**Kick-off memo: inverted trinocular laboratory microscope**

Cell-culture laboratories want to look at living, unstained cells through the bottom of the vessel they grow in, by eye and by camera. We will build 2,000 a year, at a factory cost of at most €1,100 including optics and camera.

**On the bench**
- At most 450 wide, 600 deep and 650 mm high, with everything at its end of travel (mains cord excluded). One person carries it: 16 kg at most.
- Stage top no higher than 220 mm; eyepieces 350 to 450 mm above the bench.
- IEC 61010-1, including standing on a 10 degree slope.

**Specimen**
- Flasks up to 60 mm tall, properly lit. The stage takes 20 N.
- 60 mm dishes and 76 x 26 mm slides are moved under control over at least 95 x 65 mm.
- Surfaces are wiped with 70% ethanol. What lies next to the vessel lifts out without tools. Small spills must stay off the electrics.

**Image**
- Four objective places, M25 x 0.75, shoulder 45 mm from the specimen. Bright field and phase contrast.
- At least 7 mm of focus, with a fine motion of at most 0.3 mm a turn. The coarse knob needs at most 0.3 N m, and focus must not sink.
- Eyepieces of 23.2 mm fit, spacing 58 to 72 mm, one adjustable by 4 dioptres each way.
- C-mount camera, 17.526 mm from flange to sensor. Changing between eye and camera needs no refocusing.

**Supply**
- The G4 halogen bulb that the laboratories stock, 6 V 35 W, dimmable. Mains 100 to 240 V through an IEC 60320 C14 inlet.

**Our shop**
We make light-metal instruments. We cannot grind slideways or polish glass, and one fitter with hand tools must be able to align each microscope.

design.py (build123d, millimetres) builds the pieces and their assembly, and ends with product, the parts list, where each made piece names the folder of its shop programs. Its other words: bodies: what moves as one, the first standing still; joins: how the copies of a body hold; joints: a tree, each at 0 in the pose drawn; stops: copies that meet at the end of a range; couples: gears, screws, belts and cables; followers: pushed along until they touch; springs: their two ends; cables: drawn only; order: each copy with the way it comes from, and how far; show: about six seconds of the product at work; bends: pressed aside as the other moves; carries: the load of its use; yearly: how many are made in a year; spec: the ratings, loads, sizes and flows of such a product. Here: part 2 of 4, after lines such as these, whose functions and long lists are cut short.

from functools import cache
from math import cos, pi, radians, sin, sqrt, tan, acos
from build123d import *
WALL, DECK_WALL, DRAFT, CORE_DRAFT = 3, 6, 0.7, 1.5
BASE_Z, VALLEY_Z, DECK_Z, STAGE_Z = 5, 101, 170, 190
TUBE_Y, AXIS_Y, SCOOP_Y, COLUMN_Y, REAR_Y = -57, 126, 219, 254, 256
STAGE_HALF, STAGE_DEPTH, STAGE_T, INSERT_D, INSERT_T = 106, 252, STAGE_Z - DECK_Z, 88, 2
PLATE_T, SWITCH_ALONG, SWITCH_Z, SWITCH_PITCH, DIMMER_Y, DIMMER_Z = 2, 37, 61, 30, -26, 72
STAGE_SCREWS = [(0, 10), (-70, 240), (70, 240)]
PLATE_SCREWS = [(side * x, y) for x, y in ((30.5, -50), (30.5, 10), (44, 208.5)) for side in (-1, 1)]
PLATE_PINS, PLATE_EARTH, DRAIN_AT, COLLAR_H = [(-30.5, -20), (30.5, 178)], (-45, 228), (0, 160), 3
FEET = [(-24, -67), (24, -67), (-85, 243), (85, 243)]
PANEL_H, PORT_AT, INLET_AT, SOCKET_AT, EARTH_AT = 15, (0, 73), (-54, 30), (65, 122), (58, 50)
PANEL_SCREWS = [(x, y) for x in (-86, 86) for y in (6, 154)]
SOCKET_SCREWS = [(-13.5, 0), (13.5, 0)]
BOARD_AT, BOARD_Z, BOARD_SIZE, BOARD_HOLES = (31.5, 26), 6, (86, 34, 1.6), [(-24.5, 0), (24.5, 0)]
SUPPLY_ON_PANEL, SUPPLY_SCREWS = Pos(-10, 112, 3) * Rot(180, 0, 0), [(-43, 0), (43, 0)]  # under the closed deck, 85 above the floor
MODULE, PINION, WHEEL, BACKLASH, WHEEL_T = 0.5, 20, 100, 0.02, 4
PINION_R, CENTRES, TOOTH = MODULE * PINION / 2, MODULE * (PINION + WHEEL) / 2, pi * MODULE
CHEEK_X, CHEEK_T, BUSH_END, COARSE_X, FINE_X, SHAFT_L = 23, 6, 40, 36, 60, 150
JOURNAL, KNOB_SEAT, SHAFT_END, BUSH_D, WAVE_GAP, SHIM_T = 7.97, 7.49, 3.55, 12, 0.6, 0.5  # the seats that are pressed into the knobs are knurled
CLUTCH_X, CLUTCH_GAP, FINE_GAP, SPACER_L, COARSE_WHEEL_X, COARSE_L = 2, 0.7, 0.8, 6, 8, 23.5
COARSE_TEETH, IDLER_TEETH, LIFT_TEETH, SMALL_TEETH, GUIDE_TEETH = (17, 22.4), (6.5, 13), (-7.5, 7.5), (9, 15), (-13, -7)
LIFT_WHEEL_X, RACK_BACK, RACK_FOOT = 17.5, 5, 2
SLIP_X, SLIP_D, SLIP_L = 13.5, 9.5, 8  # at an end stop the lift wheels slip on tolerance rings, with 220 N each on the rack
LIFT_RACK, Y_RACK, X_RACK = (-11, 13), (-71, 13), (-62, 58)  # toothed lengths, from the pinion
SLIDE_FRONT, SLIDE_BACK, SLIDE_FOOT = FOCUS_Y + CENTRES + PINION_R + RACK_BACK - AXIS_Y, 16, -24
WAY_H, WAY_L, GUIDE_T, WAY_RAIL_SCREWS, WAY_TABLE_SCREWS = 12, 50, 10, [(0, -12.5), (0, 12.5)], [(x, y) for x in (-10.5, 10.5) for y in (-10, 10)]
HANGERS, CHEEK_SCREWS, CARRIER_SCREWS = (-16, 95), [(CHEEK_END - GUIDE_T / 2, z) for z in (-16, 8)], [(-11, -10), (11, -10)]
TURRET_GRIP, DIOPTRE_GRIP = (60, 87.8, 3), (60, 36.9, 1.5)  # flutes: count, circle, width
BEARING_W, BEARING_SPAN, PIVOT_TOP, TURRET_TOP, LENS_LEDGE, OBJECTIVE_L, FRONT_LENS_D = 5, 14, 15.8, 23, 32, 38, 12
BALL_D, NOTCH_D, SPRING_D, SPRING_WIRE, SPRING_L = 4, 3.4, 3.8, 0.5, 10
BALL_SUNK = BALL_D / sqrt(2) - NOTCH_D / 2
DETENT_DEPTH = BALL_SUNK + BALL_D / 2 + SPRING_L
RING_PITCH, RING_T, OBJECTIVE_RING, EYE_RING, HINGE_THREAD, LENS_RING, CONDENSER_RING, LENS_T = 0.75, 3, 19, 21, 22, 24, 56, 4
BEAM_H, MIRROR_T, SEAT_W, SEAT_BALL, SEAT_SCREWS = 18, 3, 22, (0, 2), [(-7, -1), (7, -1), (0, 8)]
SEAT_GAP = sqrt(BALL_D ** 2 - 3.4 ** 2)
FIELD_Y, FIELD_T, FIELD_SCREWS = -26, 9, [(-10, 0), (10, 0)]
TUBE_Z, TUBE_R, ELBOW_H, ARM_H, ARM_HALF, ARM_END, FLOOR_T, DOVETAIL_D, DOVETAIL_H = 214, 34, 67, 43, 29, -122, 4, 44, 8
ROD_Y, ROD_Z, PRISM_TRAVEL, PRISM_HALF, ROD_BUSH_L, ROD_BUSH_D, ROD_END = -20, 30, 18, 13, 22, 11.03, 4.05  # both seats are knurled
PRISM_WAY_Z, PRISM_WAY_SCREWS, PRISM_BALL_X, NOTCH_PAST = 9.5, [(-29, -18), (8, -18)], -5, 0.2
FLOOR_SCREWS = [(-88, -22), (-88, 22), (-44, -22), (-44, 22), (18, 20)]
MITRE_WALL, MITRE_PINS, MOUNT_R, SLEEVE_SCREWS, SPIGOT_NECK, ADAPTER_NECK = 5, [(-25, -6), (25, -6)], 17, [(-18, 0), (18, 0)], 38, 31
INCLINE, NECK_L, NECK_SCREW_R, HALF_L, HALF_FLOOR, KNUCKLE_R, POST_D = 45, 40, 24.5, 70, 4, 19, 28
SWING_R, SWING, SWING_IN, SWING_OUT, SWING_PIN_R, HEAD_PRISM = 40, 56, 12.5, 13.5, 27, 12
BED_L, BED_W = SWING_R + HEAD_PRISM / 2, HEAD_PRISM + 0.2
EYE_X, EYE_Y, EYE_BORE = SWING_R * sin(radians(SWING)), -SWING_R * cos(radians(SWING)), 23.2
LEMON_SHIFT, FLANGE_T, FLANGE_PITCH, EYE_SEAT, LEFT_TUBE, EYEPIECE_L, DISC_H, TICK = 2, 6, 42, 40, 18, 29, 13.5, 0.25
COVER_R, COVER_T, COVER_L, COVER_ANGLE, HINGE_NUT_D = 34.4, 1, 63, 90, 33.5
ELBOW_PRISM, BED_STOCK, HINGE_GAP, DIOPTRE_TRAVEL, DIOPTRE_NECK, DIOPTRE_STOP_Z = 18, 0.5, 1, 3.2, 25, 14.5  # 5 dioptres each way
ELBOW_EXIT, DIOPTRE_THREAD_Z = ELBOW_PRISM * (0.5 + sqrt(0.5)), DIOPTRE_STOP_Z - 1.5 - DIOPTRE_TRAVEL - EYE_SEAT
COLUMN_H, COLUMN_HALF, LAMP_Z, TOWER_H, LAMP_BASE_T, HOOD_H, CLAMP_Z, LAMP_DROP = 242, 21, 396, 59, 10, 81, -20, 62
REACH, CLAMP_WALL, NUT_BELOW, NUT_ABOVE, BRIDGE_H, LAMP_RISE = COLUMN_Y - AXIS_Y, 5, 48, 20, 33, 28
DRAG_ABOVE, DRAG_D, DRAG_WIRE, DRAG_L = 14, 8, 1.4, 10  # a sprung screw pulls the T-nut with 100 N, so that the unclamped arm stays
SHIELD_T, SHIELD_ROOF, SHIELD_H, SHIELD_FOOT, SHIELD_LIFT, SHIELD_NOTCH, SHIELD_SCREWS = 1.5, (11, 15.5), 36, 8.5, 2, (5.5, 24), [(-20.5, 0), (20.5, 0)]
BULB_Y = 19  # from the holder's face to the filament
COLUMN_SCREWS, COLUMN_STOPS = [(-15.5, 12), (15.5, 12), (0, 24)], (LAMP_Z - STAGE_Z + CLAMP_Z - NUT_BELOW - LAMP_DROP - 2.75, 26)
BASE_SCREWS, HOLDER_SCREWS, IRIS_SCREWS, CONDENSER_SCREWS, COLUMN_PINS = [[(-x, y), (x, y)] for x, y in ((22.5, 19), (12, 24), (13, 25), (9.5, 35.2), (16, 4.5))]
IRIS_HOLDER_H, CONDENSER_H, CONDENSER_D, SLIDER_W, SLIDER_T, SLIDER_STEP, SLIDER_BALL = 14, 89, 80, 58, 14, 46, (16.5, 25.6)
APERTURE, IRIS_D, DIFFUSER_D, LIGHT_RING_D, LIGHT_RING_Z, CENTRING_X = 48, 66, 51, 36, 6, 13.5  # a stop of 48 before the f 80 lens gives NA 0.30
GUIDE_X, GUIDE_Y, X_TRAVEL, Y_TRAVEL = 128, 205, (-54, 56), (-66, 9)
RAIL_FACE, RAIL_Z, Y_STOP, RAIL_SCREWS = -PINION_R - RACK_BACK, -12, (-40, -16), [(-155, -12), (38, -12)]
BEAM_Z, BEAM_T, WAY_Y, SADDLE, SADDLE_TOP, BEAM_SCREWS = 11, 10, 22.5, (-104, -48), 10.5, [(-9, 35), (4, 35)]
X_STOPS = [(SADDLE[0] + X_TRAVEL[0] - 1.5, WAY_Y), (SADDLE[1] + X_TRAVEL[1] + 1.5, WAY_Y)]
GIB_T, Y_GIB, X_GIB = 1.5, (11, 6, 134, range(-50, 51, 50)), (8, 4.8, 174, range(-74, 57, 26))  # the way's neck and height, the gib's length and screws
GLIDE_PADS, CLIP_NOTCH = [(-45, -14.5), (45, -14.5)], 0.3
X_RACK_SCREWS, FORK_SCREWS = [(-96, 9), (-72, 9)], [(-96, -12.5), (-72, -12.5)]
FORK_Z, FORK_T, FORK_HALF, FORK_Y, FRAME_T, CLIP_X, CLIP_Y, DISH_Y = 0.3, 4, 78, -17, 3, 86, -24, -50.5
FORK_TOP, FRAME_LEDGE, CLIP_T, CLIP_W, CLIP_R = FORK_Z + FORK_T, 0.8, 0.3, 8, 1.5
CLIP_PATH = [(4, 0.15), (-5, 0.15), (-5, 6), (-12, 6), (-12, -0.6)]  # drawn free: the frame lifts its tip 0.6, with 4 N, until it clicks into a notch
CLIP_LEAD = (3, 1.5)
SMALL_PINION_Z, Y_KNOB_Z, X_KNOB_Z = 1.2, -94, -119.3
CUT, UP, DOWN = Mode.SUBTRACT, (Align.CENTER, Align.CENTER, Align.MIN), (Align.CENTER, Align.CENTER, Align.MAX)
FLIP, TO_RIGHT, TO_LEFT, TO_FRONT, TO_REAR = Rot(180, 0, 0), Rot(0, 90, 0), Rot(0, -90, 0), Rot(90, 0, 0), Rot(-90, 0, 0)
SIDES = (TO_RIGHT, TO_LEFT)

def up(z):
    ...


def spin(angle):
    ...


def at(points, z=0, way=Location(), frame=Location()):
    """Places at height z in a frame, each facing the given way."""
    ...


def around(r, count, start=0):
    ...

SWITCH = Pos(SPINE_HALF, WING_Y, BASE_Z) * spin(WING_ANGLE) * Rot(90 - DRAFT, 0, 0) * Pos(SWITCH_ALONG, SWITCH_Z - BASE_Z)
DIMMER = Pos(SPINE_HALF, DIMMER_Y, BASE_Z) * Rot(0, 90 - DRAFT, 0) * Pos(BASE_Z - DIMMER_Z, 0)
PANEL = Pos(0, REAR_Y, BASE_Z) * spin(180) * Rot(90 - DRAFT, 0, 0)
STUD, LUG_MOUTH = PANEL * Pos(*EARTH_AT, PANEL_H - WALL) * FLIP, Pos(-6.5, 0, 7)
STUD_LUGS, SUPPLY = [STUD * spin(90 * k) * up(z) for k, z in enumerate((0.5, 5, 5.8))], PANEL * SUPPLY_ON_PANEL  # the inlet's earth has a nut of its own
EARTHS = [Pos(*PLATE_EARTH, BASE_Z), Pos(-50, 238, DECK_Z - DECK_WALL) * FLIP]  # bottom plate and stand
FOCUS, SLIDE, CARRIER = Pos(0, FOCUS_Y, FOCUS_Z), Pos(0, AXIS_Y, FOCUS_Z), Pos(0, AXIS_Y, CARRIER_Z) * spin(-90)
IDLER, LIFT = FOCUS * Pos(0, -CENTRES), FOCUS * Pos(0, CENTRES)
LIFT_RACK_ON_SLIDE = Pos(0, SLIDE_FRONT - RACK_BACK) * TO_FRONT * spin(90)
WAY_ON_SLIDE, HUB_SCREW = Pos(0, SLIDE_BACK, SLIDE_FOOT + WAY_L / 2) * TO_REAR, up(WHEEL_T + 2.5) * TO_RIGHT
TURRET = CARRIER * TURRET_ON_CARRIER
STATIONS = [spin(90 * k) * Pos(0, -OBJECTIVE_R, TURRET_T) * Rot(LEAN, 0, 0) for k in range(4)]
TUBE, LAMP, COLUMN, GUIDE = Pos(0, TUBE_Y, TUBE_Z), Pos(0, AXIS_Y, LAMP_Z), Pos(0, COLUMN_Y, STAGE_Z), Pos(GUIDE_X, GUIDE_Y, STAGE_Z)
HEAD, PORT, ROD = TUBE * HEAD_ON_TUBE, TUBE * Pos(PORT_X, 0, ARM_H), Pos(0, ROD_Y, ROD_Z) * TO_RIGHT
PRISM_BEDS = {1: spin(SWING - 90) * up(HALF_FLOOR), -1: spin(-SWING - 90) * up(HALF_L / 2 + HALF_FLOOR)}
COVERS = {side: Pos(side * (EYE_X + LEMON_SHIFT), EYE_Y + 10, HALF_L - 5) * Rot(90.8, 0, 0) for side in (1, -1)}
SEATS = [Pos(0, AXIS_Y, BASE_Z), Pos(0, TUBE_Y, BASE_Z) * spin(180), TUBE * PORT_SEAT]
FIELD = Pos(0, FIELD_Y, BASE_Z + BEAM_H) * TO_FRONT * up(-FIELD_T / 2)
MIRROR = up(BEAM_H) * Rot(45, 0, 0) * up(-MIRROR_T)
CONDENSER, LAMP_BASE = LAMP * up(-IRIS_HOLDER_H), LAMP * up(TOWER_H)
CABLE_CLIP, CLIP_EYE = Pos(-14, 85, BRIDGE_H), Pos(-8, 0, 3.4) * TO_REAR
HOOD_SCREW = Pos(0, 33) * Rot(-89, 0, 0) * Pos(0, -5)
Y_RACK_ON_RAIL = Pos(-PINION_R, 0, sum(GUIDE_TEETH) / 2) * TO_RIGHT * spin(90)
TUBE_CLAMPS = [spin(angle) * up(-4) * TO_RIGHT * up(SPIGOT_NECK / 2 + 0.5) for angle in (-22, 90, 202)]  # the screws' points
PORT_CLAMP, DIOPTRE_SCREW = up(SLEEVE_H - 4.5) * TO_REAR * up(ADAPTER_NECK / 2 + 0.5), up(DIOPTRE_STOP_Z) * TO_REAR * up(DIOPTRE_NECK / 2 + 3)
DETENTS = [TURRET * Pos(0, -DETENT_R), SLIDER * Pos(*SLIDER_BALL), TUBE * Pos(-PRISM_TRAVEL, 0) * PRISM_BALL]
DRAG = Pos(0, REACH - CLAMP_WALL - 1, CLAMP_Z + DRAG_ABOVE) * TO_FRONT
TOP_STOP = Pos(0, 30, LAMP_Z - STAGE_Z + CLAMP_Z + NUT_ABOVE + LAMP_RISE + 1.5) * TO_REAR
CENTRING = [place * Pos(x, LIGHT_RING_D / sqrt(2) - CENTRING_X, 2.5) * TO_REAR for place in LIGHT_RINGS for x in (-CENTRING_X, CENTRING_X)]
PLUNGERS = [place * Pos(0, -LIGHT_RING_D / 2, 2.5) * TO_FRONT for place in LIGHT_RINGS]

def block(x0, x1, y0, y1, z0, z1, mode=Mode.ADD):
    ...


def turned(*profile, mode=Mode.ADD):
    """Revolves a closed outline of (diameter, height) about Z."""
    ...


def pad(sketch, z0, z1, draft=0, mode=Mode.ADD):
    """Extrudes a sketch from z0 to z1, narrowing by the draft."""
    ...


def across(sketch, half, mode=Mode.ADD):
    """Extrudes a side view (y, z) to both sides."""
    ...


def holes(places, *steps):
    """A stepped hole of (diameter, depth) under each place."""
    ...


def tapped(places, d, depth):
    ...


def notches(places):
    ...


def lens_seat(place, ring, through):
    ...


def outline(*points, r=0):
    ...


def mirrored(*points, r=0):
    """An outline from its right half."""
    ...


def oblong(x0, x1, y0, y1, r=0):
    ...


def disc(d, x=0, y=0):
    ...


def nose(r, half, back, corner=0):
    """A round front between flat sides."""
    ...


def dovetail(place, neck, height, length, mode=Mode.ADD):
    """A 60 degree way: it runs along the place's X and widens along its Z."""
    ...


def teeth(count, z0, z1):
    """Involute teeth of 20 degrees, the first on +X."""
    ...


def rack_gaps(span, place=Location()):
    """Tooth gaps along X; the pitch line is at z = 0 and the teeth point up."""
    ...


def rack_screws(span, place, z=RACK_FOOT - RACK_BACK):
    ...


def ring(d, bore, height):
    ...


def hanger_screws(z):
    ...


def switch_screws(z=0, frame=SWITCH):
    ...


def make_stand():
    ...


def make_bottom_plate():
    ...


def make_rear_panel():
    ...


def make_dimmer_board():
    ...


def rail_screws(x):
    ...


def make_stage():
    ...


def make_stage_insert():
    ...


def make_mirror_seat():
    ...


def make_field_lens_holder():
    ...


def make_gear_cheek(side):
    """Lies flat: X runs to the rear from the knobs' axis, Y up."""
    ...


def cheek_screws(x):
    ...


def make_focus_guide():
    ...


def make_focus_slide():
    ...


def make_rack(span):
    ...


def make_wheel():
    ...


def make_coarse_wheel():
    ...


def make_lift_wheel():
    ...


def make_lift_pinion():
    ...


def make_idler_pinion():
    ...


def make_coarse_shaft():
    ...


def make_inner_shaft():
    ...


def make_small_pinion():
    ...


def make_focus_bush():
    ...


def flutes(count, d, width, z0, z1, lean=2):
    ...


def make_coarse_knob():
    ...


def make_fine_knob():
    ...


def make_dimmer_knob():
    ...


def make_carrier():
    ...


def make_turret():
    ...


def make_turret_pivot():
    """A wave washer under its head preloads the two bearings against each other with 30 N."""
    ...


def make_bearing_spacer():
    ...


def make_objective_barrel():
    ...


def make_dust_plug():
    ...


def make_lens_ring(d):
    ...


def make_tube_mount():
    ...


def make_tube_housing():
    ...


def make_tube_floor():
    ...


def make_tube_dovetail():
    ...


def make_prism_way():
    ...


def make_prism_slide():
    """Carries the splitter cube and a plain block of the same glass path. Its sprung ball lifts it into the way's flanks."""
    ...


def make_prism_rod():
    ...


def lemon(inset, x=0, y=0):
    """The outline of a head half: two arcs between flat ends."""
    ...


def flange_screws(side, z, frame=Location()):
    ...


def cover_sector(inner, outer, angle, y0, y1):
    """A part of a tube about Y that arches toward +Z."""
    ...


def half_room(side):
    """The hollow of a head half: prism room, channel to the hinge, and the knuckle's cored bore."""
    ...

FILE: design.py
@cache
def half_casting(side):
    """The right half (side 1) has the lower knuckle, the left one the upper."""
    x, knuckle_top = side * (EYE_X + LEMON_SHIFT), HALF_L / 2 if side > 0 else HALF_L
    with BuildPart() as p:
        pad(lemon(0, x, EYE_Y), HALF_L, 0.3, DRAFT)
        fillet(p.edges().group_by(Axis.Z)[0], 2)
        add(COVERS[side] * cover_sector(COVER_R - COVER_T, COVER_R + 2, COVER_ANGLE + 1, -HALF_L, 0.3), mode=CUT)
        pad(oblong(15, 27, -10, 10).moved(spin(side * SWING - 90)), HALF_L, 0.3, DRAFT)  # neck to the knuckle
        if side < 0:
            pad(disc(2 * KNUCKLE_R + 2), 0, HALF_L / 2, 1, CUT)
            pad(oblong(-13.5, 0, -21.5, 0, 3), 0, HALF_L / 2, 1, CUT)  # cores out the corner under the inner lug
        pad(disc(2 * KNUCKLE_R), knuckle_top, knuckle_top - HALF_L / 2, DRAFT)
        add(half_room(side), mode=CUT)
        with BuildSketch() as track:  # for the stop pin
            with BuildLine(mode=Mode.PRIVATE):
                arc = CenterArc((0, 0), SWING_PIN_R, side * (SWING - SWING_OUT) - 90, side * (SWING_IN + SWING_OUT))
            SlotArc(arc, 3.3)
        extrude(amount=2.2, dir=(0, 0, 1), mode=CUT)
    return p.part


def make_head_half(side):
    with BuildPart() as p:
        add(half_casting(side))
        holes([up(HALF_L)], (POST_D, HALF_L))
        with BuildSketch(Plane(PRISM_BEDS[side])):  # the prisms' bed, square to the hinge
            SlotCenterPoint((BED_L / 2, 0), (BED_L, 0), BED_W)
        extrude(amount=BED_STOCK, mode=CUT)
        tapped(flange_screws(side, HALF_L, Pos(side * EYE_X, EYE_Y)), 3, 8)
    return p.part


def scale_ticks():
    """Eye spacings 55 to 75, on the left half, read against the right flange's inner screw: (angle, inner radius)."""
    return [(10 - 2 * acos(spacing / 2 / SWING_R) * 180 / pi, 15 if spacing % 10 else 17.5) for spacing in range(55, 80, 5)]


def make_hinge_nut():
    with BuildPart() as p:
        turned((0, -6), (21, -6), (HINGE_THREAD, -5.5), (HINGE_THREAD, -1.3), (20.9, -1.3), (20.9, 0), (HINGE_NUT_D, 0), (HINGE_NUT_D, 4), (0, 4))
        holes(at(around(8, 2), 4), (2.5, 3))  # for a pin spanner
    return p.part


def disc_blank():
    with BuildPart() as p:
        turned((0, 0), (2 * KNUCKLE_R, 0), (2 * KNUCKLE_R, DISC_H - 4), (44, DISC_H - 4), (44, DISC_H - 1), (42, DISC_H), (0, DISC_H))
    return p.part


def make_scale_disc():
    with BuildPart() as p:
        add(disc_blank())
        holes([FLIP], (HINGE_NUT_D + 0.7, 5.5))
        for angle, start in scale_ticks():
            extrude(spin(angle) * (Plane.YZ.offset(start) * outline((0, DISC_H - TICK), (TICK, DISC_H), (-TICK, DISC_H))), 9, mode=CUT)
    return p.part


@cache
def flange_casting(side):
    with BuildPart() as p:
        pad(lemon(1.2, side * LEMON_SHIFT), 0, FLANGE_T, 3)
        fillet(p.edges().group_by(Axis.Z)[-1], 1)
        pad(disc(2 * KNUCKLE_R + 2, -side * EYE_X, -EYE_Y), FLANGE_T, 0, 3, CUT)
        top = EYE_SEAT if side > 0 else LEFT_TUBE
        turned((0, FLANGE_T), (33, FLANGE_T), (31, FLANGE_T + 1), (30.2, top), (0, top))
        pad(disc(22.4), 0, top, 1, CUT)
    return p.part


def make_eye_flange(side):
    with BuildPart() as p:
        add(flange_casting(side))
        holes([up(EYE_SEAT)], (EYE_BORE if side > 0 else 27, EYE_SEAT))  # 23.2 eyepiece fit, or M27 x 1 for the dioptre ring
        holes(flange_screws(side, FLANGE_T + 1), (6.8, 3.4), (4.2, FLANGE_T + 1))  # the flange shifts 0.6 each way to collimate the head
        if side < 0:
            holes([DIOPTRE_SCREW], (3, 4))
    return p.part


def make_dioptre_ring():
    foot, z = LEFT_TUBE + DIOPTRE_TRAVEL - EYE_SEAT, DIOPTRE_THREAD_Z
    with BuildPart() as p:
        turned((EYE_BORE, z - 11), (25.6, z - 11), (27, z - 10.3), (27, z), (DIOPTRE_NECK, z), (DIOPTRE_NECK, foot), (32, foot), (34, -9), (36, -8), (36, -1), (34, 0), (EYE_BORE, 0))
        flutes(*DIOPTRE_GRIP, -9, 0, lean=0)
        holes([Pos(0, -18, -5) * TO_FRONT], (2, 2.5))
    return p.part


def make_eyepiece_barrel():
    bore, top = EYE_RING - RING_PITCH, EYEPIECE_L
    with BuildPart() as p:
        turned((18, -20), (22.4, -20), (EYE_BORE - 0.05, -19), (EYE_BORE - 0.05, 0), (32, 0), (33, 0.5), (33, 20), (31.5, 21), (31.5, top), (EYE_RING, top), (EYE_RING, top - 6), (bore, top - 6), (bore, 0), (18, 0))  # field stop 18
    return p.part


def make_lens_cap():
    with BuildPart() as p:
        turned((17, -4.5), (20, -4.5), (EYE_RING, -4), (EYE_RING, -1.3), (19.9, -1.3), (19.9, 0), (31.5, 0), (31.5, 3), (29.5, 4), (22, 4), (17, -0.5))
    return p.part


def make_eyecup():
    with BuildPart() as p:
        turned((30.8, -7), (39, -7), (42, -3), (42, 5), (38.5, 6.5), (37, 5.5), (23, 5.5), (23, 4), (30.6, 4))
        fillet([e for e in p.edges().filter_by(GeomType.CIRCLE) if e.radius > 20.5], 1.5)
    return p.part


# Column, lamp and condenser
COLUMN_SECTION = [(10, 10), (10, 3), (5, 3), (5, 0), (COLUMN_HALF, 0), (COLUMN_HALF, 20), (13, 30)]


def column_stops():
    return [Pos(0, 10, z) * TO_FRONT for z in COLUMN_STOPS]


def make_column():
    with BuildPart() as p:
        pad(mirrored(*COLUMN_SECTION, r=0.5), 0, COLUMN_H)
        tapped(at(COLUMN_SCREWS, way=FLIP), 4, 13)
        tapped(column_stops(), 3, 8)
        holes([TOP_STOP], (3.4, 12), (3, 20))
        holes(at(COLUMN_PINS, way=FLIP), (3.03, 5))
    return p.part


@cache
def arm_casting():
    def plan(front):
        return mirrored((28, front), (28, REACH - 9), (25, REACH + 7), (COLUMN_HALF - 0.5, REACH + 7), (COLUMN_HALF - 1.5, REACH + 1.3), r=1.5)

    with BuildPart() as well:
        pad(nose(27.5, 26.5, 29.5, 2.5), TOWER_H, 4, 1.3)
        for x, y in BASE_SCREWS:
            pad(oblong(-8.5, 8.5, -4, 4, 3.5).moved(Pos(x * 1.2, y)), 0, TOWER_H, 1, CUT)
    with BuildPart() as p:
        pad(nose(32, 30, 34, 4), 0, TOWER_H, 1)
        pad(plan(28), 0, BRIDGE_H, 1)
        pad(plan(REACH - 29), 0, -52, 1)
        add(well.part, mode=CUT)
        pad(disc(APERTURE), 4, 0, 5, CUT)
        pad(oblong(-25, 25, 34, REACH - 29, 3), 0, 30, CORE_DRAFT, CUT)
        pad(oblong(-24.5, 24.5, REACH - 26, REACH - CLAMP_WALL, 2), -52, 30, 1.1, CUT)
    return p.part


def make_lamp_arm():
    with BuildPart() as p:
        add(arm_casting())
        block(-COLUMN_HALF - 0.15, COLUMN_HALF + 0.15, REACH, REACH + 10, -60, 40, CUT)
        holes([Pos(0, REACH - 30, CLAMP_Z) * TO_FRONT], (11, 30 - CLAMP_WALL), (5.5, 30))
        with Locations(Pos(0, REACH - CLAMP_WALL, CLAMP_Z) * TO_REAR):
            Cone(5.5, 0, 3.3, align=UP, mode=CUT)  # seat of the clamp screw
        holes([DRAG * up(24)], (9.5, 8), (4.5, 30))
        holes([FLIP], (APERTURE + 2, 4))
        holes(at(IRIS_SCREWS, way=FLIP), (3.4, 4))
        tapped(at(BASE_SCREWS, TOWER_H), 3, 8)
        holes([CABLE_CLIP], (3, WALL))
    return p.part


def make_clamp_nut():
    with BuildPart() as p:
        block(-9, 9, -NUT_BELOW, NUT_ABOVE, -6, 0)
        Hole(2.5)
        holes([Pos(0, DRAG_ABOVE)], (4, 6))
    return p.part


def make_clamp_screw():
    with BuildPart() as p:
        turned((0, -14), (4, -14), (5, -13.5), (5, -3.4), (3.9, -3.4), (3.9, -1.8), (5, -1.8), (10, -0.3), (10, 26), (17, 26), (18, 26.5), (18, 34), (16, 35), (0, 35))
    return p.part


def make_lamp_base():
    with BuildPart() as p:
        pad(nose(28.5, 26.5, 30.7, 5), 0, LAMP_BASE_T)
        block(-30, 30, -30, -15, 2, LAMP_BASE_T, CUT)  # lets the air from the hood's inlet rise past the bulb
        lens_seat(up(LAMP_BASE_T), LENS_RING, LAMP_BASE_T)
        holes(at(BASE_SCREWS, LAMP_BASE_T), (3.4, LAMP_BASE_T))
        holes(at(HOLDER_SCREWS + SHIELD_SCREWS, LAMP_BASE_T), (3, LAMP_BASE_T))
        tapped([HOOD_SCREW], 3, 10)
    return p.part


def make_heat_shield():
    """A folded box round the bulb: it shades hood, vents and lead, and leads the heat into base and arm."""
    r, low = 1.5 * SHIELD_T, SHIELD_T / 2
    x, y = [half + r for half in SHIELD_ROOF]
    walls = [(-x - r - SHIELD_FOOT, low), (-x, low), (-x, SHIELD_H), (x, SHIELD_H), (x, low), (x + r + SHIELD_FOOT, low)]
    flaps = [(-y, SHIELD_LIFT), (-y, SHIELD_H), (y, SHIELD_H), (y, SHIELD_LIFT)]
    with BuildPart() as p:
        for plane, path, half in ((Plane.XZ, walls, SHIELD_ROOF[1]), (Plane.YZ, flaps, SHIELD_ROOF[0])):
            with BuildSketch(plane):
                with BuildLine():
                    FilletPolyline(*path, radius=r)
                trace(line_width=SHIELD_T)
            extrude(amount=half, both=True)
        block(-SHIELD_NOTCH[0], SHIELD_NOTCH[0], 0, BULB_Y, 0, SHIELD_LIFT + SHIELD_NOTCH[1], CUT)
        holes(at(SHIELD_SCREWS, SHIELD_T), (3.4, SHIELD_T))
    return p.part


def hood_form(wall=0):
    with BuildPart() as p:
        loft([nose(31 - inset, 29 - inset, 33 - inset, 7 - inset).moved(up(z)) for z, inset in ((0, wall), (HOOD_H - 4 - wall / 2, wall + 1.4), (HOOD_H - wall, wall / 2 + 4.4))], ruled=True)
    return p.part


def hood_openings():
    """The air inlet across the front, and the notch for the lamp lead."""
    with BuildPart() as p:
        pad(oblong(-27, 27, -40, -8), 0, 8, 2)
        pad(oblong(-16, -10, 25, 40), 0, 20, 2)
    return p.part


@cache
def hood_moulding():
    with BuildPart() as p:
        add(hood_form())
        add(hood_form(2), mode=CUT)
        add(hood_openings(), mode=CUT)
        for y in range(-12, 25, 6):  # vents
            pad(oblong(-17, 17, y - 1.5, y + 1.5, 1), HOOD_H, HOOD_H - 2, 3, CUT)
    return p.part


def make_lamp_hood():
    with BuildPart() as p:
        add(hood_moulding())
        holes([HOOD_SCREW], (3.4, 3))
    return p.part


def iris_holder_blank():
    with BuildPart() as p:
        turned((IRIS_D + 0.1, 0), (CONDENSER_D, 0), (CONDENSER_D, 3), (88, 3), (88, 8), (72, IRIS_HOLDER_H), (APERTURE + 1.9, IRIS_HOLDER_H), (APERTURE + 1.9, IRIS_HOLDER_H + 2.5),
               (APERTURE, IRIS_HOLDER_H + 2.5), (APERTURE, 8), (DIFFUSER_D, 8), (DIFFUSER_D, 6), (IRIS_D + 0.1, 6))
    return p.part


def make_iris_holder():
    with BuildPart() as p:
        add(iris_holder_blank())
        pad(mirrored((33, -50), (8, -8)), 0, 5, mode=CUT)  # the lever's way
        holes(at(CONDENSER_SCREWS, IRIS_HOLDER_H), (6, 5), (3.4, IRIS_HOLDER_H))
        holes(at(IRIS_SCREWS, IRIS_HOLDER_H), (3, 8))
    return p.part


def condenser_blank():
    with BuildPart() as p:
        turned((0, -CONDENSER_H), (66, -CONDENSER_H), (70, 2 - CONDENSER_H), (70, -27.5), (69.4, -27.5), (69.4, -27), (70, -27), (70, -19), (CONDENSER_D, -18), (CONDENSER_D, 0), (0, 0))
        lens_seat(up(-CONDENSER_H) * FLIP, CONDENSER_RING, 68)
        Hole(APERTURE / 2)
    return p.part


def make_condenser_body():
    floor = -SLIDER_T - 0.1
    with BuildPart() as p:
        add(condenser_blank())
        block(-50, 50, -SLIDER_W / 2 - 0.05, SLIDER_W / 2 + 0.05, floor, 0, CUT)
        holes(at([SLIDER_BALL], floor), (BALL_D + 0.1, DETENT_DEPTH))
        tapped(at(CONDENSER_SCREWS), 3, 9)
        holes([Pos(x, CONDENSER_D / 2, floor + LIGHT_RING_Z + 2.5) * TO_REAR for x in (-CENTRING_X, CENTRING_X)], (2.5, 12))  # a key reaches the centring screws of the ring in use
    return p.part


SLIDER_PINS = [(side * (SLIDER_STEP + sqrt((CONDENSER_D / 2 + 1.5) ** 2 - 25 ** 2)), -25) for side in (1, -1)]


def make_phase_slider():
    stations = [(k * SLIDER_STEP, 0) for k in (-1, 0, 1)]
    with BuildPart() as p:
        Box(164, SLIDER_W, SLIDER_T, align=UP)
        chamfer(p.edges().filter_by(Axis.Z), 3)
        Hole(APERTURE / 2)
        holes(at(stations[::2], SLIDER_T), (LIGHT_RING_D + 2, SLIDER_T - LIGHT_RING_Z), (LIGHT_RING_D - 4, SLIDER_T))
        holes([place * up(SLIDER_W / 2 - place.position.Y) for place in CENTRING], (3.4, 7), (3, 17.5))  # two screws centre each ring against a plunger
        holes([place * up(11) for place in PLUNGERS], (3, 11))
        notches(at(stations, frame=Pos(*SLIDER_BALL)))
        holes(at(SLIDER_PINS, SLIDER_T), (2.98, SLIDER_T))
    return p.part


# Specimen guide
Y_WAY, X_WAY = Pos(RAIL_FACE - 6, -17, RAIL_Z) * TO_RIGHT * spin(-90), Pos(-76, WAY_Y, BEAM_Z)


def gib_section(gib):
    neck, height, *_ = gib
    return [(neck / 2 + z * tan(radians(30)) + t, z) for t, z in ((0, 0.3), (GIB_T, 0.3), (GIB_T, height), (0, height))]


def gib_points(gib, way=Location()):
    """The points of the screws that set a gib, each in a dimple 0.6 deep."""
    return at([(x, gib[0] / 2 + 3 * tan(radians(30)) + GIB_T - 0.6) for x in gib[3]], 3, TO_REAR, way)


def gibbed_groove(gib, way):
    room = GIB_T + 0.2
    dovetail(way * Pos(0, room / 2), gib[0] + room, gib[1] + 0.3, 400, CUT)
    holes([place * up(12) for place in gib_points(gib, way)], (3, 12.5))


def make_gib(gib):
    with BuildPart() as p:
        across(outline(*gib_section(gib)), gib[2] / 2)
        with Locations(*gib_points(gib)):
            Cone(0, 2, 2, align=UP, mode=CUT)
    return p.part


def make_guide_rail():
    with BuildPart() as p:
        block(STAGE_HALF - GUIDE_X, RAIL_FACE - 6, -165, 45, -23, 0)
        dovetail(Y_WAY * Pos(43, 0), *Y_GIB[:2], 210)
        with BuildSketch(Plane.YZ.offset(RAIL_FACE)), Locations((Y_STOP[0] + sum(Y_TRAVEL) / 2, Y_STOP[1])):
            SlotOverall(Y_TRAVEL[1] - Y_TRAVEL[0] + 3, 3.4)  # for the stop pin
        extrude(amount=-2, mode=CUT)
        holes(rail_screws(RAIL_FACE), (6, 3.2), (3.4, 12))
        holes(rack_screws(Y_RACK, Y_RACK_ON_RAIL, -RACK_BACK), (3, 12))
    return p.part


def make_guide_carriage():
    with BuildPart() as p:
        block(RAIL_FACE - 6, 10, -86, 52, -25, -0.2)
        block(RAIL_FACE - 6, 10, 31, 52, -0.2, BEAM_Z)
        gibbed_groove(Y_GIB, Y_WAY)
        block(RAIL_FACE, -3.5, -86, 52, GUIDE_TEETH[0] - 0.5, GUIDE_TEETH[1] + 0.5, CUT)
        holes([up(-25) * FLIP], (12, 25.5 + GUIDE_TEETH[1]), (8, 22.5), (4.05, 25))
        holes([Pos(10, *Y_STOP) * TO_RIGHT], (2.98, 20))
        tapped(at(BEAM_SCREWS, BEAM_Z), 3, 7)
    return p.part


def make_guide_beam():
    with BuildPart() as p:
        block(-165, 13, -9, 39, BEAM_Z, BEAM_Z + BEAM_T)
        block(-165, 13, -6.5, 13, BEAM_Z, BEAM_Z + 7, CUT)
        gibbed_groove(X_GIB, X_WAY)
        holes(at(BEAM_SCREWS, BEAM_Z + BEAM_T), (6, 3.5), (3.4, BEAM_T))
        holes(at(X_STOPS, BEAM_Z + BEAM_T), (2.98, 5))
    return p.part


def make_guide_saddle():
    with BuildPart() as p:
        block(*SADDLE, FORK_Y, 30.5, FORK_TOP, SADDLE_TOP)
        pad(oblong(-X_TRAVEL[1] - 8, 0, -40, 14, 6.5), FORK_TOP, SADDLE_TOP, mode=CUT)  # clears the pinion
        block(*SADDLE, 14, 30.5, FORK_TOP, BEAM_Z)
        dovetail(Pos(sum(SADDLE) / 2, WAY_Y, BEAM_Z), *X_GIB[:2], SADDLE[1] - SADDLE[0])
        holes(at(X_RACK_SCREWS, FORK_TOP, FLIP) + at(FORK_SCREWS, SADDLE_TOP), (6, 3.7), (3.4, 7))
    return p.part


def make_cross_rack():
    with BuildPart() as p:
        block(SADDLE[0] + 2, X_RACK[1], PINION_R - MODULE, 12.9, 0, 7)  # the beam's wall backs it
        rack_gaps(X_RACK, Pos(0, PINION_R, 3.5) * TO_FRONT)
        holes(at(X_RACK_SCREWS, 7), (3, 7))
    return p.part


def make_guide_shaft():
    with BuildPart() as p:
        turned((0, Y_KNOB_Z - 16), (14, Y_KNOB_Z - 16), (14, -25), (11.97, -25), (11.97, -20), (8.6, -20), (8.6, GUIDE_TEETH[1]), (JOURNAL, GUIDE_TEETH[1]), (JOURNAL, -3), (0, -3))
        teeth(PINION, *GUIDE_TEETH)
        holes([up(0)], (6, 120))
    return p.part


def make_y_knob():
    foot = X_KNOB_Z + 0.8 - Y_KNOB_Z
    with BuildPart() as p:
        turned((4.1, foot), (16, foot), (16, -20), (27, -20), (30, -18.5), (30, -1.5), (27, 0), (14.03, 0), (14.03, -16), (4.1, -16))
        holes([up(-8) * TO_REAR * up(15)], (3, 9))
    return p.part


def make_x_knob():
    with BuildPart() as p:
        turned((0, -22), (22, -22), (24, -21), (24, -1.5), (21, 0), (4.1, 0), (4.1, -15), (0, -15))
        holes([up(-10) * TO_REAR * up(12)], (3, 12))
    return p.part


def make_holder_fork():
    with BuildPart() as p:
        pad(mirrored((FORK_HALF - 7, FORK_Y - 4), (FORK_HALF - 7, -32), (FORK_HALF + 13, -32), (FORK_HALF + 13, -8), r=2.2), FORK_Z, FORK_TOP)
        pad(oblong(-FORK_HALF, FORK_HALF, -50, FORK_Y, 2.2), FORK_TOP - FRAME_T, FORK_TOP, mode=CUT)
        holes(at([(CLIP_X, CLIP_Y), (-CLIP_X, CLIP_Y)], FORK_TOP) + at(FORK_SCREWS, FORK_TOP, frame=Pos(GUIDE_X, 0)), (3, FORK_T))
    return p.part


def make_frame_clip():
    with BuildPart() as p:
        with BuildSketch(Plane.XZ):
            with BuildLine():
                FilletPolyline(*CLIP_PATH, radius=CLIP_R + CLIP_T / 2)
            trace(line_width=CLIP_T)
        extrude(amount=CLIP_W / 2, both=True)
        x, tip = CLIP_PATH[-1]
        for k in (1, -1):  # lead-ins for the frame
            extrude(Plane.YZ.offset(x) * outline((k * (CLIP_W / 2 - CLIP_LEAD[0]), tip), (k * CLIP_W / 2, tip), (k * CLIP_W / 2, tip + CLIP_LEAD[1])), 1, both=True, mode=CUT)
        holes([up(1)], (3.2, 1))
    return p.part


def make_vessel_frame():
    back, ear = FORK_Y - DISH_Y, FORK_HALF - 0.05
    with BuildPart() as p:
        pad(mirrored((42, -33), (42, back - 12), (ear, back - 12), (ear, back), r=3.2), 0, FRAME_T)
        holes([up(FRAME_T)], (55, FRAME_T - FRAME_LEDGE), (48, FRAME_T))  # seat for a 60 mm dish
        pad(oblong(-38.75, 38.75, -13.6, 13.6, 1.6), FRAME_LEDGE, FRAME_T, mode=CUT)  # seat for a 76 x 26 slide
        for x in (-FORK_HALF, FORK_HALF):  # notches for the clips
            pad(oblong(-8, 8, -1.7, 1.7, 1.6).moved(Pos(x, CLIP_Y - DISH_Y - 0.1)), FRAME_T - CLIP_NOTCH, FRAME_T, mode=CUT)
    return p.part


# Bought parts
@cache
def screw(d, length, pan=False):
    """ISO 4762 socket screw, or ISO 7045 pan head."""
    head, high = {2: (4, 1.6), 3: (5.6, 2.4)}[d] if pan else ({3: 5.5, 4: 7}[d], d)
    with BuildPart() as p:
        turned((0, -length), (d, -length), (d, 0), (head, 0), (head, high), (0, high))
        fillet(p.edges().sort_by(Axis.Z)[-1], high / 2 if pan else 0.3)
        with BuildSketch(Plane.XY.offset(high)):
            if pan:
                Rectangle(d, d / 5)
                Rectangle(d / 5, d)
            else:
                RegularPolygon(d / 4 + 0.5, 6, major_radius=False)
        extrude(amount=-high / 2, mode=CUT)
    return p.part


@cache
def set_screw(d, length):
    with BuildPart() as p:
        turned((0, -length), (0.75 * d, -length), (d, d / 8 - length), (d, 0), (0, 0))
        with BuildSketch():
            RegularPolygon(d / 4, 6, major_radius=False)
        extrude(amount=-d / 2, mode=CUT)
    return p.part


@cache
def cone_screw(d, length):
    """ISO 4027 set screw, from its point."""
    with BuildPart() as p:
        turned((0, 0), (d, d / 2), (d, length), (0, length))
        with BuildSketch(Plane.XY.offset(length)):
            RegularPolygon(d / 4, 6, major_radius=False)
        extrude(amount=-d / 2, mode=CUT)
    return p.part


def make_way_rail():
    with BuildPart() as p:
        Box(12, WAY_L, 8, align=UP)
        holes(at(WAY_RAIL_SCREWS, 8), (6, 5), (3.4, 8))
    return p.part


def make_way_table():
    with BuildPart() as p:
        block(-15, 15, -WAY_L / 2, WAY_L / 2, 0.5, WAY_H)
        block(-6, 6, -WAY_L, WAY_L, 0, 8.5, CUT)  # the rollers and their grooves are left out
        holes(at(WAY_TABLE_SCREWS, WAY_H), (3, 8))
        holes(at(WAY_RAIL_SCREWS, WAY_H), (6.5, WAY_H))
    return p.part


def make_set_collar():
    with BuildPart() as p:
        add(ring(16, 8, 8))
        holes([up(4) * TO_RIGHT * up(8)], (4, 8))
    return p.part


def lens(ring_d, length=LENS_T):  # drawn without its curvature
    return ring(ring_d - RING_PITCH - 0.05, 0, length)


def make_lens_group():
    """Its front glass is flush with the barrel's tip, 7 from the specimen, where NA 0.50 is 8 across."""
    body, front = OBJECTIVE_RING - RING_PITCH - 0.05, FRONT_LENS_D - 0.05
    return round_part((0, -1), (body, -1), (body, LENS_LEDGE), (front, LENS_LEDGE), (front, OBJECTIVE_L), (0, OBJECTIVE_L))


def glass(half, *side_view):
    """A prism or mirror from its side view (y, z)."""
    with BuildPart() as p:
        across(outline(*side_view), half)
    return p.part


def make_deflecting_prism():
    """Bauernfeind prism about the crossing of the two axes. The beam enters the level face, is thrown back on it by the mirrored
    face at 22.5 degrees, is totally reflected there, and leaves square through the 45 degree face, along the hinge."""
    half = ELBOW_PRISM / 2
    return glass(half, (-ELBOW_EXIT, half), (half, half), (half, ELBOW_PRISM - half * tan(radians(INCLINE / 2))), (-half, ELBOW_EXIT))


def make_camera():
    with BuildPart() as p:
        with BuildSketch(Plane.YZ):
            with BuildLine():
                Polyline((56, 40), (52, 10), (-37, 10), (-43, 28))
                Spline((-43, 28), (-22, 58), (8, 69), (38, 60), (56, 40))
            make_face()
        extrude(amount=35.5, both=True)
        fillet(p.edges(), 4)
        holes([FLIP], (20, 17.526))  # from the C-mount's face to the sensor
        block(-4.2, 4.2, 44, 60, 20, 27.8, CUT)  # USB-B socket
    return p.part


def make_switch():
    with BuildPart() as p:
        block(-11, 11, -8.5, 8.5, -16, 1.5)
        block(-14, 14, -19, 19, -WALL - 3, -WALL)
        block(-8, 8, -6, 6, -6, 2, CUT)
        holes(switch_screws(-WALL, Location()), (2, 3))
    return p.part


def make_inlet():
    with BuildPart() as p:
        pad(oblong(-27, 27, -15.8, 15.8, 3), 0, 2.5)
        pad(oblong(-23.6, 23.6, -13.7, 13.7, 1), -22, 0)
        block(-6, 6, -14.5, 14.5, -WALL - 2, -WALL)  # snap lugs
        pad(outline((-22, -7), (-17, -12), (-6, -12), (-6, 12), (-17, 12), (-22, 7)), -14, 3, mode=CUT)  # IEC 60320 C14, 24 x 16
        with Locations((-12, -7, -14), (-12, 7, -14), (-16, 0, -14)):
            Box(4, 2, 13, align=UP)
        pad(oblong(-2, 23, -11, 11, 1), 2.5, 3.5)  # fuse drawer
    return p.part


def make_earth_lug(d):
    with BuildPart() as p:
        pad(oblong(-9, d, -d, d, 2.5), 0, 0.8)
        with Locations(LUG_MOUTH):
            Cylinder(1.7, 7, align=DOWN)
        holes([up(1)], (d + 0.2, 1))
    return p.part


def make_cable_clip():
    with BuildPart() as p:
        block(-8, 4, -4.5, 4.5, 0, 2)
        with Locations(CLIP_EYE):
            Cylinder(3.3, 9)
            Cylinder(2.2, 9, mode=CUT)
        holes([up(2)], (3.4, 2))
    return p.part


def make_lamp_socket():
    with BuildPart() as p:
        pad(oblong(-17.5, 17.5, -5, 5, 4), 0, 1)
        turned((0, -14), (15.8, -14), (15.8, 0), (20, 0), (20, 1), (0, 1))
        holes([up(1)], (12, 10))
        holes(at(SOCKET_SCREWS, 1), (3.2, 1))
    return p.part


def make_lamp_holder():
    with BuildPart() as p:
        block(-16, 16, BULB_Y, BULB_Y + 10, 0, 2)
        block(-7, 7, BULB_Y, BULB_Y + 10, 0, 28)
        holes(at(HOLDER_SCREWS, 2), (3.2, 2))
        holes([Pos(x, BULB_Y, 20) * TO_FRONT for x in (-2, 2)], (1, 7))  # G4
    return p.part


def make_bulb():
    with BuildPart() as p:
        Cylinder(4.5, 33, align=UP)
        fillet(p.edges().sort_by(Axis.Z)[-1], 4)
        with Locations((-2, 0), (2, 0)):
            Cylinder(0.5, 7, align=DOWN)
    return p.part

def make_supply():
    with BuildPart() as p:
        Box(76, 51, 28, align=UP)
        Box(96, 12, 2, align=UP)
        holes(at(SUPPLY_SCREWS, 2), (3.4, 2))
    return p.part


def nut(d, flats, height):
    with BuildPart() as p:
        with BuildSketch():
            RegularPolygon(flats / 2, 6, major_radius=False)
            Circle(d / 2, mode=CUT)
        extrude(amount=height)
    return p.part


def round_part(*profile):
    with BuildPart() as p:
        turned(*profile)
    return p.part


if __name__ == "__main__":
    pin, ball, spring, shim = ring(3, 0, 8), Sphere(BALL_D / 2), ring(SPRING_D, SPRING_D - 2 * SPRING_WIRE, SPRING_L), ring(11, 8, SHIM_T)
    mesh, board = spin(180 / WHEEL), PANEL * Pos(*BOARD_AT, BOARD_Z)
    coarse_wheel, clutch = FOCUS * TO_RIGHT * up(COARSE_WHEEL_X) * mesh, IDLER * TO_RIGHT * up(CLUTCH_X)
    collar, bearings = clutch * up(-CLUTCH_GAP - 8), [TURRET, TURRET * up(BEARING_SPAN - BEARING_W)]
    lens_mouths = [SLIDE * up(SLIDE_FOOT) * FLIP, Pos(0, TUBE_Y, STAGE_Z) * FLIP, LAMP_BASE * up(LAMP_BASE_T), FIELD * up(FIELD_T), CONDENSER * up(-CONDENSER_H) * FLIP]
    objectives = [TURRET * s for s in STATIONS[:3]]
    small_pinions = [FOCUS * TO_RIGHT * up(-SMALL_TEETH[1] / 2), GUIDE * up(SMALL_PINION_Z)]
    fork, socket = GUIDE * Pos(-GUIDE_X, 0), PANEL * Pos(*SOCKET_AT, PANEL_H)
    clips = [fork * Pos(0, CLIP_Y, FORK_TOP) * spin(a) * Pos(CLIP_X, 0) for a in (0, 180)]

    def each(piece, places):
        return [place * piece for place in places]

    assembly = Compound(children=[
        Location() * make_stand(),  # Stand-1
        up(BASE_Z - PLATE_T) * make_bottom_plate(),  # Bottom plate-1
        *each(screw(3, 8, True), at(PLATE_SCREWS, BASE_Z - PLATE_T, FLIP)),  # Plate screw
        *each(round_part((0, -3), (10, -3), (12, 0), (0, 0)), at(FEET, BASE_Z - PLATE_T)),  # Foot
        *each(pin, at(PLATE_PINS, BASE_Z - PLATE_T)),  # Plate pin
        SUPPLY * make_supply(),  # Power supply-1
        *each(screw(3, 8, True), at(SUPPLY_SCREWS, 2, frame=SUPPLY)),  # Supply screw
        Pos(*PLATE_EARTH, BASE_Z - PLATE_T) * FLIP * screw(3, 8, True),  # Earth screw-1
        *each(ring(6, 3.2, 0.4), EARTHS),  # Lock washer
        *each(make_earth_lug(3), [place * up(0.4) for place in EARTHS]),  # Earth lug
        EARTHS[1] * up(1.2) * screw(3, 6, True),  # Stand earth screw-1
        Pos(*PLATE_EARTH, BASE_Z + 1.2) * nut(3, 5.5, 2.4),  # Plate nut-1
        *each(make_mirror_seat(), SEATS),  # Mirror seat
        *each(glass(11, (-12, 0), (15, 0), (15, MIRROR_T), (-12, MIRROR_T)), [seat * MIRROR for seat in SEATS]),  # Mirror
        *each(ball, [seat * Pos(*SEAT_BALL, SEAT_GAP / 2) for seat in SEATS]),  # Seat ball
        *each(screw(3, 10, True), [s for seat, t in zip(SEATS, (PLATE_T, PLATE_T, FLOOR_T)) for s in at(SEAT_SCREWS, -t, FLIP, seat)]),  # Seat screw
        PANEL * make_rear_panel(),  # Rear panel-1
        *each(screw(3, 8, True), at(PANEL_SCREWS, WALL, frame=PANEL)),  # Panel screw
        PANEL * Pos(*INLET_AT, PANEL_H) * make_inlet(),  # Mains inlet-1
        PANEL * Pos(*EARTH_AT, PANEL_H) * round_part((0, -15), (4, -15), (4, 0), (8, 0), (8, 7), (4, 7), (4, 2), (0, 2)),  # Earth stud-1
        *each(ring(8, 4.3, 0.5), [STUD * up(z) for z in (0, 1.3, 6.6)]),  # Stud washer
        *each(make_earth_lug(4), STUD_LUGS),  # Stud lug
        *each(nut(4, 7, 3.2), [STUD * up(z) for z in (1.8, 7.1)]),  # Earth nut
        socket * make_lamp_socket(),  # Lamp socket-1
        *each(screw(3, 6, True), at(SOCKET_SCREWS, 1, frame=socket)),  # Socket screw
        socket * round_part((0, -8), (12, -8), (12, 1), (19, 1), (18, 14), (12, 18), (0, 18)),  # Lamp plug-1
        board * FLIP * make_dimmer_board(),  # Dimmer board-1
        *each(screw(3, 16, True), at(BOARD_HOLES, PANEL_H - BOARD_Z, frame=board)),  # Board screw
        *each(nut(3, 5.5, 2.4), at(BOARD_HOLES, -BOARD_SIZE[2], FLIP, board)),  # Board nut
        SWITCH * make_switch(),  # Mains switch-1
        SWITCH * spin(90) * glass(5.8, (-7, -3), (7, -3), (7, 2), (0, 2), (-7, 4.5)),  # Rocker-1
        *each(screw(2, 6, True), switch_screws()),  # Switch screw
        DIMMER * round_part((0, -13), (17, -13), (17, -WALL), (7, -WALL), (7, 5), (6.05, 5), (6.05, -8), (0, -8)),  # Potentiometer-1
        DIMMER * up(-8) * ring(6, 0, 26),  # Potentiometer shaft-1
        DIMMER * nut(7, 10, 2),  # Potentiometer nut-1
        DIMMER * up(1) * make_dimmer_knob(),  # Dimmer knob-1
        up(STAGE_Z) * make_stage(),  # Stage-1
        *each(screw(4, 16), at(STAGE_SCREWS, STAGE_Z - 10)),  # Stage screw
        Pos(0, AXIS_Y, STAGE_Z - INSERT_T) * make_stage_insert(),  # Stage insert-1
        FOCUS * Plane.YZ.offset(CHEEK_X).location * make_gear_cheek(1),  # Right cheek-1
        FOCUS * Plane.YZ.offset(-CHEEK_X - CHEEK_T).location * make_gear_cheek(-1),  # Left cheek-1
        *each(screw(3, 10), [SLIDE * s for s in cheek_screws(CHEEK_X + 3)]),  # Cheek screw
        *each(screw(3, 10), hanger_screws(VALLEY_Z)),  # Gearbox screw
        SLIDE * make_focus_guide(),  # Focus guide-1
        SLIDE * make_focus_slide(),  # Focus slide-1
        SLIDE * WAY_ON_SLIDE * make_way_table(),  # Way table-1
        SLIDE * WAY_ON_SLIDE * make_way_rail(),  # Way rail-1
        *each(screw(3, 16), at(WAY_TABLE_SCREWS, WAY_H + GUIDE_T, frame=SLIDE * WAY_ON_SLIDE)),  # Way table screw
        *each(screw(3, 8), at(WAY_RAIL_SCREWS, 3, frame=SLIDE * WAY_ON_SLIDE)),  # Way rail screw
        SLIDE * LIFT_RACK_ON_SLIDE * make_rack(LIFT_RACK),  # Focus rack-1
        *each(screw(3, 8), rack_screws(LIFT_RACK, SLIDE * LIFT_RACK_ON_SLIDE) + rack_screws(Y_RACK, GUIDE * Y_RACK_ON_RAIL)),  # Rack screw
        *each(ring(5, 0, 55), [axis * TO_RIGHT * up(-27.5) for axis in (LIFT, IDLER)]),  # Gear axle
        LIFT * TO_RIGHT * make_lift_pinion(),  # Lift pinion-1
        IDLER * TO_RIGHT * make_idler_pinion(),  # Idler pinion-1
        *each(ring(SLIP_D + 0.04, 7.96, SLIP_L), [LIFT * side * up(SLIP_X) for side in SIDES]),  # Tolerance ring
        *each(make_lift_wheel(), [LIFT * side * up(LIFT_WHEEL_X) * mesh for side in SIDES]),  # Lift wheel
        clutch * mesh * make_wheel(),  # Gear wheel-1
        clutch * up(WHEEL_T) * shim,  # Clutch washer-1
        clutch * up(-CLUTCH_GAP) * ring(16, 8.4, CLUTCH_GAP),  # Focus wave washer-1
        collar * make_set_collar(),  # Clutch collar-1
        collar * up(4) * TO_RIGHT * up(JOURNAL / 2 + 5) * set_screw(4, 5),  # Collar set screw-1
        coarse_wheel * make_coarse_wheel(),  # Coarse wheel-1
        coarse_wheel * HUB_SCREW * up(JOURNAL / 2 + 6) * set_screw(3, 6),  # Wheel set screw-1
        *each(make_coarse_shaft(), [FOCUS * side for side in SIDES]),  # Coarse shaft
        *each(shim, [FOCUS * side * up(CHEEK_X - SHIM_T) for side in SIDES]),  # Thrust washer
        *each(make_focus_bush(), [FOCUS * side for side in SIDES]),  # Focus bush
        *each(set_screw(3, 6), [FOCUS * Pos(side * (CHEEK_X + CHEEK_T / 2), 0, -BUSH_D / 2 - 6) * FLIP for side in (1, -1)]),  # Bush set screw
        *each(ring(11, 8.1, SHIM_T), [FOCUS * side * up(BUSH_END) for side in SIDES]),  # Coarse washer
        *each(ring(8, 4.2, SPACER_L), [FOCUS * side * up(COARSE_X + COARSE_L) for side in SIDES]),  # Fine spacer
        *each(ring(9, 4.3, FINE_GAP), [FOCUS * side * up(COARSE_X + COARSE_L + SPACER_L) for side in SIDES]),  # Fine wave washer
        *each(make_coarse_knob(), [FOCUS * side * up(COARSE_X) for side in SIDES]),  # Coarse knob
        *each(make_fine_knob(), [FOCUS * side * up(FINE_X) for side in SIDES]),  # Fine knob
        *each(make_inner_shaft(), [FOCUS * TO_RIGHT, GUIDE * up(SMALL_PINION_Z + SMALL_TEETH[1] - SHAFT_L / 2)]),  # Inner shaft
        *each(make_small_pinion(), small_pinions),  # Small pinion
        *each(set_screw(3, 3), [place * up(3) * TO_RIGHT * up(5) for place in small_pinions]),  # Pinion set screw
        CARRIER * make_carrier(),  # Nosepiece carrier-1
        *each(screw(3, 16), at(CARRIER_SCREWS, 10, frame=CARRIER)),  # Carrier screw
        TURRET * make_turret(),  # Turret-1
        TURRET * make_turret_pivot(),  # Turret pivot-1
        *each(ring(10.6, 8, BEARING_W), bearings),  # Bearing inner ring
        *each(ring(16, 10.7, BEARING_W), bearings),  # Bearing outer ring
        TURRET * up(BEARING_W) * make_bearing_spacer(),  # Bearing spacer-1
        TURRET * up(-SHIM_T) * ring(10.5, 8, SHIM_T),  # Pivot washer-1
        TURRET * up(BEARING_SPAN) * ring(10.5, 8.1, WAVE_GAP),  # Pivot wave washer-1
        TURRET * up(PIVOT_TOP) * screw(4, 25),  # Pivot screw-1
        TURRET * up(TURRET_TOP) * round_part((0, 0), (11, 0), (11, -5), (13.04, -5), (13.04, 0), (16, 0), (15, 1), (0, 1)),  # Turret cap-1
        *each(ball, [place * up(-BALL_SUNK) for place in DETENTS]),  # Detent ball
        *each(spring, [place * up(-DETENT_DEPTH) for place in DETENTS]),  # Detent spring
        *each(make_objective_barrel(), objectives),  # Objective barrel
        objectives[0] * make_lens_group(),  # Lens group 10x-1
        objectives[1] * make_lens_group(),  # Lens group 20x-1
        objectives[2] * make_lens_group(),  # Lens group 40x-1
        *each(make_lens_ring(OBJECTIVE_RING), [place * up(-1) * FLIP for place in objectives]),  # Objective ring
        TURRET * STATIONS[3] * make_dust_plug(),  # Dust plug-1
        lens_mouths[0] * up(-RING_T - LENS_T) * lens(LENS_RING),  # Tube lens-1
        lens_mouths[1] * up(-RING_T - LENS_T) * lens(LENS_RING),  # Relay lens-1
        lens_mouths[2] * up(-RING_T - LENS_T) * lens(LENS_RING),  # Collector lens-1
        lens_mouths[3] * up(-RING_T - LENS_T) * lens(LENS_RING),  # Field lens-1
        lens_mouths[4] * up(-RING_T - LENS_T) * lens(CONDENSER_RING),  # Condenser lens-1
        *each(make_lens_ring(LENS_RING), [place * up(-RING_T) for place in lens_mouths[:4]]),  # Lens ring
        lens_mouths[4] * up(-RING_T) * make_lens_ring(CONDENSER_RING),  # Condenser ring-1
        FIELD * make_field_lens_holder(),  # Field lens holder-1
        *each(screw(3, 6, True), at(FIELD_SCREWS, BASE_Z - PLATE_T, FLIP, Pos(0, FIELD_Y))),  # Field screw
        TUBE * make_tube_mount(),  # Tube mount-1
        *each(screw(3, 16), at(around(MOUNT_R, 3, 90), -14, frame=TUBE)),  # Mount screw
        *each(cone_screw(4, 8), [*[TUBE * place for place in TUBE_CLAMPS], PORT * PORT_CLAMP]),  # Clamp set screw
        TUBE * make_tube_housing(),  # Tube housing-1
        TUBE * make_tube_floor(),  # Tube floor-1
        *each(screw(3, 8, True), at(FLOOR_SCREWS, 0, FLIP, TUBE)),  # Floor screw
        TUBE * make_tube_dovetail(),  # Tube spigot-1
        *each(screw(3, 8), at(around(14.5, 3), 3.4 - DOVETAIL_H, FLIP, TUBE)),  # Spigot screw
        TUBE * make_prism_way(),  # Prism way-1
        *each(screw(3, 6), at(PRISM_WAY_SCREWS, PRISM_WAY_Z - 3.2, frame=TUBE)),  # Prism way screw
        TUBE * Pos(-PRISM_TRAVEL, 0) * make_prism_slide(),  # Prism slide-1
        DETENTS[2] * FLIP * up(DETENT_DEPTH + 6) * set_screw(5, 6),  # Detent screw-1
        TUBE * up(FLOOR_T + BEAM_H) * Box(15.9, 20, 20),  # Compensating block-1
        TUBE * Pos(-PRISM_TRAVEL, 0, FLOOR_T + BEAM_H) * Box(20, 20, 20),  # Port prism-1
        TUBE * ROD * up(PRISM_HALF - PRISM_TRAVEL) * make_prism_rod(),  # Prism rod-1
